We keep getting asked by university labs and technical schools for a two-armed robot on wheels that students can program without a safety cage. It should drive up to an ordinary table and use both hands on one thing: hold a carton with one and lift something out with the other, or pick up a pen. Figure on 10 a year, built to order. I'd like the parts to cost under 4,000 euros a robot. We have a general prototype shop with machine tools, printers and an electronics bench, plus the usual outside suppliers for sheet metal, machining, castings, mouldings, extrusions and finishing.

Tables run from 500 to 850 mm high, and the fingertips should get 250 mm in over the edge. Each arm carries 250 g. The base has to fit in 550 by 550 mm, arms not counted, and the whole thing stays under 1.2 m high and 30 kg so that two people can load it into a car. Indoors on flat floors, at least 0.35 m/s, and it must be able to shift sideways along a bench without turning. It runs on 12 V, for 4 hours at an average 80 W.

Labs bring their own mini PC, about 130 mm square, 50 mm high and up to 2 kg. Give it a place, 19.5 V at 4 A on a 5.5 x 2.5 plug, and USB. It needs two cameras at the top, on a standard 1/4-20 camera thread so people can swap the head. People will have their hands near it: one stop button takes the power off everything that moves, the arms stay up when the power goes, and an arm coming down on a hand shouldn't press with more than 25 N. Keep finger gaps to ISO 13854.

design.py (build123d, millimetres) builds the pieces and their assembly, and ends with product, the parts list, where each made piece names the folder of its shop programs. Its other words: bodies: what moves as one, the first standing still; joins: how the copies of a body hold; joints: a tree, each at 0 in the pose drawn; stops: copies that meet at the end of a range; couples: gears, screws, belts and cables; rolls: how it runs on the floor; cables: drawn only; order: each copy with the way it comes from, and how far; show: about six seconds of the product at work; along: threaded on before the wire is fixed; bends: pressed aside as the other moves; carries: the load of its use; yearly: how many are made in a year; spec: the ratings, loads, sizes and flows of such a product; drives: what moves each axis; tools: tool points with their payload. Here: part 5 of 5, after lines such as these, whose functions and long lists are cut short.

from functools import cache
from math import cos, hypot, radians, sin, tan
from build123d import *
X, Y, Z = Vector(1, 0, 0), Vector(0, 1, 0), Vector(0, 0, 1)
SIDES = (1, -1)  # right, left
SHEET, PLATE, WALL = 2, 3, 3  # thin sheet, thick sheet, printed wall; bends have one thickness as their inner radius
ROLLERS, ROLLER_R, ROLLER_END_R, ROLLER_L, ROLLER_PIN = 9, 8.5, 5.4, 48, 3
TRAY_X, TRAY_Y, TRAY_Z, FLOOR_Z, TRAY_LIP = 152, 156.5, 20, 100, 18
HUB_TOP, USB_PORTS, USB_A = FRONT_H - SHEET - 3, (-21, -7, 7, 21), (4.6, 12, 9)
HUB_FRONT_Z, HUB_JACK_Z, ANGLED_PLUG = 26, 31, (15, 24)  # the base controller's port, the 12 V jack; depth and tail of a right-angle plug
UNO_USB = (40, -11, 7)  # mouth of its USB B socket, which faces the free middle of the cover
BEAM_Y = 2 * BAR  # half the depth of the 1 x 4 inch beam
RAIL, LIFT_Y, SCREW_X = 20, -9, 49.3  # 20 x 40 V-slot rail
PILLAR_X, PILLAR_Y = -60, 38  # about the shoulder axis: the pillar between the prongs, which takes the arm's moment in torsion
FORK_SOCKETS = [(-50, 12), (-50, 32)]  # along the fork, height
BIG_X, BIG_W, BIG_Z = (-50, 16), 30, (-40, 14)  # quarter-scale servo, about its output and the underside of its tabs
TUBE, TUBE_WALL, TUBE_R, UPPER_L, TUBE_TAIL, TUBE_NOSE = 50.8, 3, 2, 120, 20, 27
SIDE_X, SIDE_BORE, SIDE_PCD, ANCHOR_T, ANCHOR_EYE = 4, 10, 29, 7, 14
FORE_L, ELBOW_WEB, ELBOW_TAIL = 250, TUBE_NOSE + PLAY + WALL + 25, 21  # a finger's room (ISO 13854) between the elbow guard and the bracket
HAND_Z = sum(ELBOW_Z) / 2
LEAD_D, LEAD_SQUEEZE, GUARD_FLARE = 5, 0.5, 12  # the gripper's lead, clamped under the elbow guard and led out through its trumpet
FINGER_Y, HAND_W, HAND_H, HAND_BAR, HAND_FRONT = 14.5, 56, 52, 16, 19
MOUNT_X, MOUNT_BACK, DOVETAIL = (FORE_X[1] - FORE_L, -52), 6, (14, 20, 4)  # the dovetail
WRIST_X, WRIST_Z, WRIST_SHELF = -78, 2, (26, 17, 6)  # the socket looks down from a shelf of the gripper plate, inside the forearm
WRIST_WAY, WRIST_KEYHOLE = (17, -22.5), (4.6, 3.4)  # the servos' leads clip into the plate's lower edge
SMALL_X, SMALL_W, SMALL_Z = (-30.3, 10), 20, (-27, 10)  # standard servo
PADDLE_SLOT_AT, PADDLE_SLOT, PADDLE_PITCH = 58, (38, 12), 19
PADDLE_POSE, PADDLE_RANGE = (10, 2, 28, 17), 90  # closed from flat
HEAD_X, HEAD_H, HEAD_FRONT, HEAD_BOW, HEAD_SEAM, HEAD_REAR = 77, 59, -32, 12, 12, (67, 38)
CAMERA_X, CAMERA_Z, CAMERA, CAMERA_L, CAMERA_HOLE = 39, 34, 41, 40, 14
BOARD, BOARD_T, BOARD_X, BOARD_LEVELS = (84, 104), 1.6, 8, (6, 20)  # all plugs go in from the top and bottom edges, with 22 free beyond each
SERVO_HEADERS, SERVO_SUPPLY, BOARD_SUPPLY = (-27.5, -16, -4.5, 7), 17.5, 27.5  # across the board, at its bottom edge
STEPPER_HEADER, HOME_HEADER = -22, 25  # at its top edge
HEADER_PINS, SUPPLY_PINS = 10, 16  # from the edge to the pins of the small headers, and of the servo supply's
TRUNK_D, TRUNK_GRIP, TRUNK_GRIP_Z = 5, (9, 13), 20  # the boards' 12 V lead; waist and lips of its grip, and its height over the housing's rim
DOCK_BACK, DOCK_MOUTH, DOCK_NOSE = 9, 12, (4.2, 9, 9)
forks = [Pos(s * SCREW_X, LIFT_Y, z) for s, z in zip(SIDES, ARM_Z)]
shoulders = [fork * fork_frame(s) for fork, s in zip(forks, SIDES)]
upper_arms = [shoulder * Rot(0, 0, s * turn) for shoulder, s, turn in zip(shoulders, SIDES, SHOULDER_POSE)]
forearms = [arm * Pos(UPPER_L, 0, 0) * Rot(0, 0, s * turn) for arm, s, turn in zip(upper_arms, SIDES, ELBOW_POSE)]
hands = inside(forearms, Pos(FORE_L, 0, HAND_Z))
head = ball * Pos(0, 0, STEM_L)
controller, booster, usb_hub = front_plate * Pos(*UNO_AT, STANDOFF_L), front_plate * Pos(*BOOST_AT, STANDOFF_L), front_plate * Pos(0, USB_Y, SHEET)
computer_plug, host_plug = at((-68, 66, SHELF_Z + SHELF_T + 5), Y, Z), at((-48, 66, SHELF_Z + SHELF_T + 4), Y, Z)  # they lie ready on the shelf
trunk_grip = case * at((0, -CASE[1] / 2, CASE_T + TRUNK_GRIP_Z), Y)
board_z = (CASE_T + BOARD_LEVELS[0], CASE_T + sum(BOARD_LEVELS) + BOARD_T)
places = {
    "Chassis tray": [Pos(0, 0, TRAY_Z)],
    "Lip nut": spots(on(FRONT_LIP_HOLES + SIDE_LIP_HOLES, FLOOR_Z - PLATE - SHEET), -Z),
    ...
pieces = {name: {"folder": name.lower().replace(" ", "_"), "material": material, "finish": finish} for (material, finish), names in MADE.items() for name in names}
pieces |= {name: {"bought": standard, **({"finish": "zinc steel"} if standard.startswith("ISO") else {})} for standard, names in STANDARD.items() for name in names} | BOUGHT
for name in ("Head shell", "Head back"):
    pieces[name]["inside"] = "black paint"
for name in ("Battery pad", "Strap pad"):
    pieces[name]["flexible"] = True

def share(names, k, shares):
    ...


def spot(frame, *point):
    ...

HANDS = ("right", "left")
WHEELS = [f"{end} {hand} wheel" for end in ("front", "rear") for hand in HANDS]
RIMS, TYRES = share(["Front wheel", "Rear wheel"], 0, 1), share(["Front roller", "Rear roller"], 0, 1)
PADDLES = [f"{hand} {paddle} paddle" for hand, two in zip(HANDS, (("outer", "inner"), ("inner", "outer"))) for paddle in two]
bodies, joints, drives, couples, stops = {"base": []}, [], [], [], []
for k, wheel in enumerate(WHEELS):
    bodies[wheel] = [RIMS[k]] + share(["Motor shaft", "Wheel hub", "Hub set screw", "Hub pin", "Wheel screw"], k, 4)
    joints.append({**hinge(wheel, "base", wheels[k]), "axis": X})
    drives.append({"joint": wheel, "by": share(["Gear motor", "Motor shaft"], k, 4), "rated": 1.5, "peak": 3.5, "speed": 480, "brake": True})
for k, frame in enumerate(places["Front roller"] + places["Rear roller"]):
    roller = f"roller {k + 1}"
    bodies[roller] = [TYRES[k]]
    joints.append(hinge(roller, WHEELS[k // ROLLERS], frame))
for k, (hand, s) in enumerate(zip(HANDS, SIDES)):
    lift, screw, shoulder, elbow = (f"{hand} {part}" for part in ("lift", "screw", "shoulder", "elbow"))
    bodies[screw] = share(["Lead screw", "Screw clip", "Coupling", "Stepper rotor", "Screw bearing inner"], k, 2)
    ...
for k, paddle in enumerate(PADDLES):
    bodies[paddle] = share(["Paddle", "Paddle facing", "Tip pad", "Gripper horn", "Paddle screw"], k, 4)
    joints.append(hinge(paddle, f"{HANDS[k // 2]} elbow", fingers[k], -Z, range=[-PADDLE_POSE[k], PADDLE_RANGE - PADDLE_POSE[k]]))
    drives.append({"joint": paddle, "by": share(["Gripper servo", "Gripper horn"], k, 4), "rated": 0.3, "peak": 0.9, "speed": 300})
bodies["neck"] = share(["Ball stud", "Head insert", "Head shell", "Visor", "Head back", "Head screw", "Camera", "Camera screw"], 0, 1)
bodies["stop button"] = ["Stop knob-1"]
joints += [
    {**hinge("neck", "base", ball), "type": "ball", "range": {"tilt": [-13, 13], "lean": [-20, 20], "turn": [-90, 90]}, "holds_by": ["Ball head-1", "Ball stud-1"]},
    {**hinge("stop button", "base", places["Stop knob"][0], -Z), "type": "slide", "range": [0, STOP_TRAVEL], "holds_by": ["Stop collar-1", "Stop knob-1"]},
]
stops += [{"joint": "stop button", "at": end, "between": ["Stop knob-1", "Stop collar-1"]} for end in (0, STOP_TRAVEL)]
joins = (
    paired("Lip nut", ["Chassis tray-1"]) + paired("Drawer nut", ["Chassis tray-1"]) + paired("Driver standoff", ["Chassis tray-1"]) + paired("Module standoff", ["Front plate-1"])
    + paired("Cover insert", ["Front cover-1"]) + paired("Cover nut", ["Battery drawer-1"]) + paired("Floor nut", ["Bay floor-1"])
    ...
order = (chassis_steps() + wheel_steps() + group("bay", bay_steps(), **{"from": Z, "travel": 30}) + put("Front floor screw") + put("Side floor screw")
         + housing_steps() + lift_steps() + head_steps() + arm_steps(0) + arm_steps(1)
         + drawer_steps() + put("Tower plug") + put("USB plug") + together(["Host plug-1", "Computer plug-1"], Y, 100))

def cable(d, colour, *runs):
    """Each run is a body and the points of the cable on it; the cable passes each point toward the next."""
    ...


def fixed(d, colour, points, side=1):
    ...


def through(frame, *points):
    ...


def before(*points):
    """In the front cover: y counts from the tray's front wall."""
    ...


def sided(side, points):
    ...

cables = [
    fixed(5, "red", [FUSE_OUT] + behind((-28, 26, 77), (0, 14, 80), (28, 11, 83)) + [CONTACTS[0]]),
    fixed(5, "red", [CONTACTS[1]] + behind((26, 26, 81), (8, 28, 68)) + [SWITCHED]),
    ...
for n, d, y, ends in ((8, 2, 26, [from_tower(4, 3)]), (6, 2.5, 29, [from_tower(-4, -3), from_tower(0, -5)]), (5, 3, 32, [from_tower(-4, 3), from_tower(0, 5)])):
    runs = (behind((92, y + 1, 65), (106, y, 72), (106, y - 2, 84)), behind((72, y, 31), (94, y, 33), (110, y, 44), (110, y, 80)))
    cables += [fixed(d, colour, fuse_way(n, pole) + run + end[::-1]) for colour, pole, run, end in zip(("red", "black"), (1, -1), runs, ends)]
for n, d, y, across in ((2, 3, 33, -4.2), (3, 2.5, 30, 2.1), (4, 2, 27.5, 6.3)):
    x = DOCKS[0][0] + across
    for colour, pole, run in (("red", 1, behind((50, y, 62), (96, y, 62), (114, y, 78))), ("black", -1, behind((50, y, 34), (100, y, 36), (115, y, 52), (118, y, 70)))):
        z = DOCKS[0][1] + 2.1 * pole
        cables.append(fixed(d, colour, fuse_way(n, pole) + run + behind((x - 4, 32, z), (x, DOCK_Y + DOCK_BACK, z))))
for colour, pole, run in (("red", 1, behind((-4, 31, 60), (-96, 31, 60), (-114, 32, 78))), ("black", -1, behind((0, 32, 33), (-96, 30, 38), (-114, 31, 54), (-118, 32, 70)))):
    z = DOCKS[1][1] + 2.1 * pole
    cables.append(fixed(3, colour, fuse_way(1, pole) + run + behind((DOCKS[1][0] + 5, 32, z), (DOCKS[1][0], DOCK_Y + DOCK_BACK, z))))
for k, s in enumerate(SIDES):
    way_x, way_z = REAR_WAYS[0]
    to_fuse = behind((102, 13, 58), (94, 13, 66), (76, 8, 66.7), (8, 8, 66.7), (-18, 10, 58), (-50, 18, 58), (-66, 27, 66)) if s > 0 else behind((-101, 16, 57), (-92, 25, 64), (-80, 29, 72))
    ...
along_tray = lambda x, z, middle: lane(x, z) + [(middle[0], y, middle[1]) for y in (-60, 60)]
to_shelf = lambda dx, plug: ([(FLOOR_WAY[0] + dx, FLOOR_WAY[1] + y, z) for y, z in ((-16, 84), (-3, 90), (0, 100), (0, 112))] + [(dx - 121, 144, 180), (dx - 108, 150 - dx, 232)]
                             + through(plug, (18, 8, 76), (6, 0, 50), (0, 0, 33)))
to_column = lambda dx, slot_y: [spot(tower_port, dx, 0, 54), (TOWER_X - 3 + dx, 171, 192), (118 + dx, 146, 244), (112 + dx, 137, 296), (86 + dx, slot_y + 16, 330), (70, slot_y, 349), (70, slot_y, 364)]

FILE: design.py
cables += [
    fixed(6, "grey", before((108, -30, 70), (122, -22, 73)) + along_tray(122.5, 73.5, (119.5, 76)) + [(124, 110, 77), (125, TRAY_Y - SHEET - DOCK_BACK, 80)]),
    fixed(4, "grey", [spot(usb_hub, 30, 0, HUB_JACK_Z)] + before((62, -12.5, 87), (88, -16, 89), (114, -17, 86)) + along_tray(128, 81.5, (119, 92)) + [(135, 110, 86), (137, TRAY_Y - SHEET - DOCK_BACK, 80)]),
    fixed(5, "black", before((48, -30, 73.6), (46, -35, 85), (24, -42, 89), (-20, -41, 88), (-60, -27, 84), (-108, -22, 77), (-121, -11, 73.5)) + sided(-1, along_tray(122.5, 73.5, (119.5, 76)))
          + to_shelf(3, computer_plug)),
    fixed(4.5, "grey", [spot(usb_hub, -30, 0, 26)] + before((-66, -13, 83), (-100, -19, 89), (-122, -14, 85)) + sided(-1, along_tray(128, 81.5, (119, 92))) + to_shelf(-3, host_plug)),
    fixed(4, "blue", [spot(controller, UNO_USB[0] + 38, *UNO_USB[1:])] + before((2, -41.5, 64), (24, -42, 60), (35, -40, 63), (39, -36, 71), (34, -32, 80))
          + [spot(places["Angled plug"][0], 0, -ANGLED_PLUG[1], ANGLED_PLUG[0] - 5)]),
    fixed(TRUNK_D, "#2a4fc0", to_column(-5, 99) + [(52, 98, 376), (16, 90, 376)] + through(trunk_grip, (0, 0, -12), (0, 0, -3), (0, 0, 7))),
    *[fixed(3, "#2a4fc0", [spot(trunk_grip, 0, 0, 7)] + through(board, *[(BOARD_SUPPLY, -BOARD[1] / 2 - gap, 5) for gap in (9, 0, -HEADER_PINS)])) for board in places["Arm board"]],
    fixed(7, "black", to_column(1, 108) + [(40, 114, 388), (2, 116, 430), (2, 116, 550), (2, 82, 605), (2, 71, 635), (2, 71, 654)]),
    fixed(4, "black", to_column(6.5, 116) + [(40, 122, 388), (-4, 116, 430), (-4, 116, 550), (-5, 82, 605), (-5, 72, 626), (-5, 71, 641), (-10, 80, 650), (-18, 90, 662), (-20, 92, 725), (-6, 86, 748), (0, 84, 763)]),
    *[fixed(3, colour, [(2, 71, 654), (14, 84, 647), (27, 94, 680), (24, 99, 708), (15, 100, 716)], s) for s, colour in zip(SIDES, ("red", "black"))],
    fixed(4.5, "#2a4fc0", [spot(usb_hub, USB_PORTS[2], 0, HUB_TOP + 33), (14, -168, 150), (29, -160, 200), (42, -140, 256), (56, -128, 275), (98, -96, 283), (97, 0, 305), (62, 92, 326), (50, 108, 342),
                           (50, 108, 355), (50, 108, 366), (60, 112, 385), (58, 113, 440), (30, 113, 548), (4, 102, 566), (1, 94, 552), (-1.5, 94, 514)]),
    fixed(3, "#2a4fc0", [(1, 94, 552), (0, 90, 563), (0, 80, 566), (0, 73, 554), (-1.5, 73, 514)]),
    fixed(2.5, "yellow", [(-134, -112, 138), (-130, -130, 134), (-104, -131, 130), (-101, -104, 134), (-128, -101, 138), (-134, -112, 138)]),
    fixed(2.5, "yellow", [(136, -112, 160), (132, -130, 158), (104, -131, 154), (101, -104, 156), (128, -101, 160), (136, -112, 160)]),
]
CAMERA_TAILS = (
    [(24, 98, 333), (60, 80, 338), (100, 52, 342), (108, 50, 355), (118, 52, 365), (133, 40, 362), (133, -30, 358), (134, -100, 352), (137, -120, 328), (144, -120, 286), (138, -120, 228),
     (132, -122, 156), (128, -131, 118), (105, -136, 105), (50, -136, 106), (30, -154, 110)],
    [(-22, 99, 333), (-50, 84, 338), (-105, 62, 343), (-128, 68, 345), (-134, 50, 356), (-133, -85, 356), (-132, -106, 330), (-132, -120, 280), (-132, -122, 135), (-132, -142, 111),
     (-125, -165, 104), (-72, -168, 108), (-36, -170, 109)],
)
# Each loom hangs at mid-stroke from the plug of its blue 5 V lead; from there a free loop of 370 follows the carriage, where it is tied to the fork's lug.
LOOMS = (
    [(20, 73.5, 406), (23, 74, 391), (42, 74, 377), (67, 76, 393), (77, 80, 444), (75, 105, 505), (74, 150, 544), (89, 160, 590), (104, 130, 648), (108, 84, 709)],
    [(-20, 94, 406), (-23, 92, 391), (-41, 80, 377), (-66, 78, 392), (-75, 82, 432), (-74, 105, 507), (-78, 150, 539), (-87, 160, 585), (-93, 130, 651), (-91, 88, 719)],
)
for k, (hand, s) in enumerate(zip(HANDS, SIDES)):
    lift, shoulder, elbow = (f"{hand} {part}" for part in ("lift", "shoulder", "elbow"))
    on_fork = lambda *points: (lift, through(forks[k], *[(s * x, y, z) for x, y, z in points]))
    on_link = lambda body, frame, *points: (body, through(frame, *[(x, s * y, z) for x, y, z in points]))
    at_cheek = lambda *points: on_link(lift, shoulders[k], *points)
    header = lambda x, end, *gaps: through(places["Arm board"][k], *[(x, end * (BOARD[1] / 2 + gap), 5) for gap in gaps])
    level = BEAM_Y + board_z[k] + 7
    (socket_x, low), (_, high) = FORK_SOCKETS
    loom_end, socket_y, plug_y = (socket_x, PILLAR_Y + 26, (low + high) / 2), PILLAR_Y + 9, PILLAR_Y - 16
    down_column = lambda x, y: [(s * x, y, z) for z in (920, 900, 770, 630, 610)]
    cables += [
        cable(15, "#10122a", ("base", LOOMS[k]), on_fork((33, 150, -48), (44, 172, -28), (68, 148, -6), (82, 104, 15)), at_cheek((socket_x, PILLAR_Y + 42, loom_end[2]), loom_end)),
        *[cable(5, "orange", at_cheek(loom_end, (socket_x, PILLAR_Y + 17, (z + loom_end[2]) / 2), (socket_x, socket_y, z))) for z in (low, high)],
        fixed(6, "#2a4fc0", [(s * 96, 71, 692), (s * 105, 77, 690), (s * 107, 100, 675), LOOMS[k][-2]]),
        fixed(3, "red", [(37, 70, 712), (45, 68, 724), (41, 64, 745), (32, 74, 753)], s),
        fixed(3, "red", [(37, 82, 753), (48, 79, 738), (50, 72, 710), (54, 71, 695)], s),
        fixed(3, "black", [(37, 70, 684), (45, 71, 684), (54, 71, 689)], s),
        fixed(4, "black", [(s * SCREW_X, 18, 1011), (s * 45, 32, 1004), (s * 24, 52, 975), (s * 16, 54, 942)] + down_column(15.5, 43.5)
              + [(s * 16, 52, 595), (s * 11, 60, 583), (s * 5, level, 562), (4 + s, level, 548)] + header(STEPPER_HEADER, 1, 12, 0, -HEADER_PINS)),
        fixed(2.5, "black", [(s * 36.5, 31, 962.5), (s * 37, 45, 962), (s * 24, 56, 940)] + down_column(20, 45)
              + [(s * 19, 58, 590), (s * 5, level + 4, 562), (s - 5, level + 3, 548)] + header(HOME_HEADER, 1, 10, 0, -HEADER_PINS)),
        cable(4.5, "black", on_link("neck", head * Rot(0, 0, 90), (HEAD_REAR[1] - WALL, -CAMERA_X, CAMERA_Z), (52, -36, 30), (66, -20, 8)),
              ("base", [(s * 10, 25, 1005), (s * 6, 56, 970), (s * 10, 56, 935)] + down_column(15.5, 48.3) + [(s * 15.5, 48.3, 395), (s * 13, 66, 374), (s * 10, 96, 378), (s * 10, 108, 366), (s * 10, 108, 355), (s * 10, 108, 344)]
               + CAMERA_TAILS[k] + through(usb_hub, (s * USB_PORTS[-1], 0, HUB_TOP + 4), (s * USB_PORTS[-1], 0, HUB_TOP - USB_A[2])))),
        *[fixed(3, "orange", [LOOMS[k][0]] + header(x, -1, 9, 0, -HEADER_PINS)) for x in SERVO_HEADERS],
        fixed(3, "#2a4fc0", [LOOMS[k][0]] + header(SERVO_SUPPLY, -1, 9, 0, -SUPPLY_PINS)),
        cable(4, "orange", at_cheek((socket_x, plug_y, low), (-53, 12, 6), (-55, 15, -5), (-50, 26, -13), (-48, 39, -13), (-48, 46, -28), (-52, 40, -48), (-58, 20, -55), (-59, 5, -56), (BIG_X[0], 0, -55))),
        cable(4, "orange", at_cheek((socket_x, plug_y, low), (-51, 8, 11), (-47, -6, 11)),
              on_link(shoulder, upper_arms[k], (-38, 2, 14), (-16, -5, 21), (SIDE_X, -7.9, 28.5), (40, -5, 22), (UPPER_L + BIG_X[0], 0, 17))),
        cable(LEAD_D, "orange", at_cheek((socket_x, plug_y, high), (-52, 8, 29), (-48, -9, 22)),
              on_link(shoulder, upper_arms[k], (-42, -2, 17), (-18, -8, 17), (SIDE_X, -7.9, 22.5), (52, -9, 9), (72, -5, 7), (108, 0, 7.8), (121, 0, 7.8), (128, 0, 5.3),
                      (138, 0, 5.3), (145, -2, 7), (150.6, -7, 9), (152.6, -15, 12), (146, -26, 17)),
              on_link(elbow, forearms[k], (26, 26, 24), (34, 6, HAND_Z - 1), (ELBOW_WEB + 4, 0, HAND_Z), (100, 0, 30), (148, 0, 49), (165, 0, 53), (FORE_L + WRIST_X, 0, HAND_Z + WRIST_Z + 9))),
    ]
    tails = ([(-43, 17, -19), (-37, 21, -14.5), (-31, 27.5, -13.5), (-8, 29, -14), (12, 27, -14), (17, 19, -14), (SMALL_X[1], FINGER_Y, -14)],
             [(-43, -18, -22), (-33, -27, -19), (-8, -29, -16), (14, -26, -16), (23, -17, -6), (22.5, -15, 8), (17, -FINGER_Y, 14), (SMALL_X[1], -FINGER_Y, 14)])
    to_keyhole = lambda n: [(WRIST_X, 2 * n, WRIST_Z - 16), (WRIST_X + 1, 8 * n, -21), *[(x, n * WRIST_WAY[0], WRIST_WAY[1]) for x in (MOUNT_X[0] - 3, MOUNT_X[0] + 3, MOUNT_X[1])]]
    cables += [cable(4, "orange", (elbow, through(hands[k], *to_keyhole(n), *tail))) for n, tail in zip(SIDES, tails)]
    cables += [fixed(2, "#2a4fc0", [(114, y, 362), (124, y, 364), (134, y, 362), (136, y, 354), (128, y, 348)], s) for y in (-80, 72)]

REACH = {"right shoulder": -100, "right elbow": 85, "left shoulder": -77, "left elbow": 83.5}
paddles_at = lambda angle: {paddle: angle - pose for paddle, pose in zip(PADDLES, PADDLE_POSE)}
product = {
    "name": "Dual-arm SCARA mobile manipulator",
    "yearly": 10,
    "pieces": pieces,
    "bodies": bodies,
    "joins": joins,
    "joints": joints,
    "stops": stops,
    "couples": couples,
    "drives": drives,
    "bends": [share(["Switch lever", "Carriage plate"], k, 2) for k in range(2)],
    "tools": [{"on": f"Gripper holder-{k + 1}", "at": spot(hand, PADDLE_SLOT_AT, 0, 0), "payload_kg": 0.25} for k, hand in enumerate(hands)],
    "carries": [{"on": ["Shelf-1"], "newtons": 25}],
    "rolls": {"along": -Y, "wheels": [[wheel, *TYRES[k * ROLLERS:(k + 1) * ROLLERS]] for k, wheel in enumerate(WHEELS)]},
    "cables": cables,
    "order": order,
    "show": [
        {"move": {"roll": 250, **REACH, **paddles_at(25)}, "seconds": 1.5},
        {"move": {"right lift": -330, "left lift": -200}, "seconds": 1.5},
        {"move": paddles_at(82), "seconds": 0.6},
        {"move": {"right lift": 40, "left lift": 30}, "seconds": 1.5},
        {"move": {"roll": 0, "right shoulder": -45, "right elbow": 110, "left shoulder": -22, "left elbow": 108.5}, "seconds": 1.4},
        {"move": paddles_at(20), "seconds": 0.6},
        {"move": {**dict.fromkeys([*REACH, *PADDLES], 0), "right lift": 0, "left lift": 0}, "seconds": 1.2},
    ],
    "spec": {"grams": 26000, "size": [None, None, 1080], "volts": 12, "watts": 80, "run_hours": 4},
}
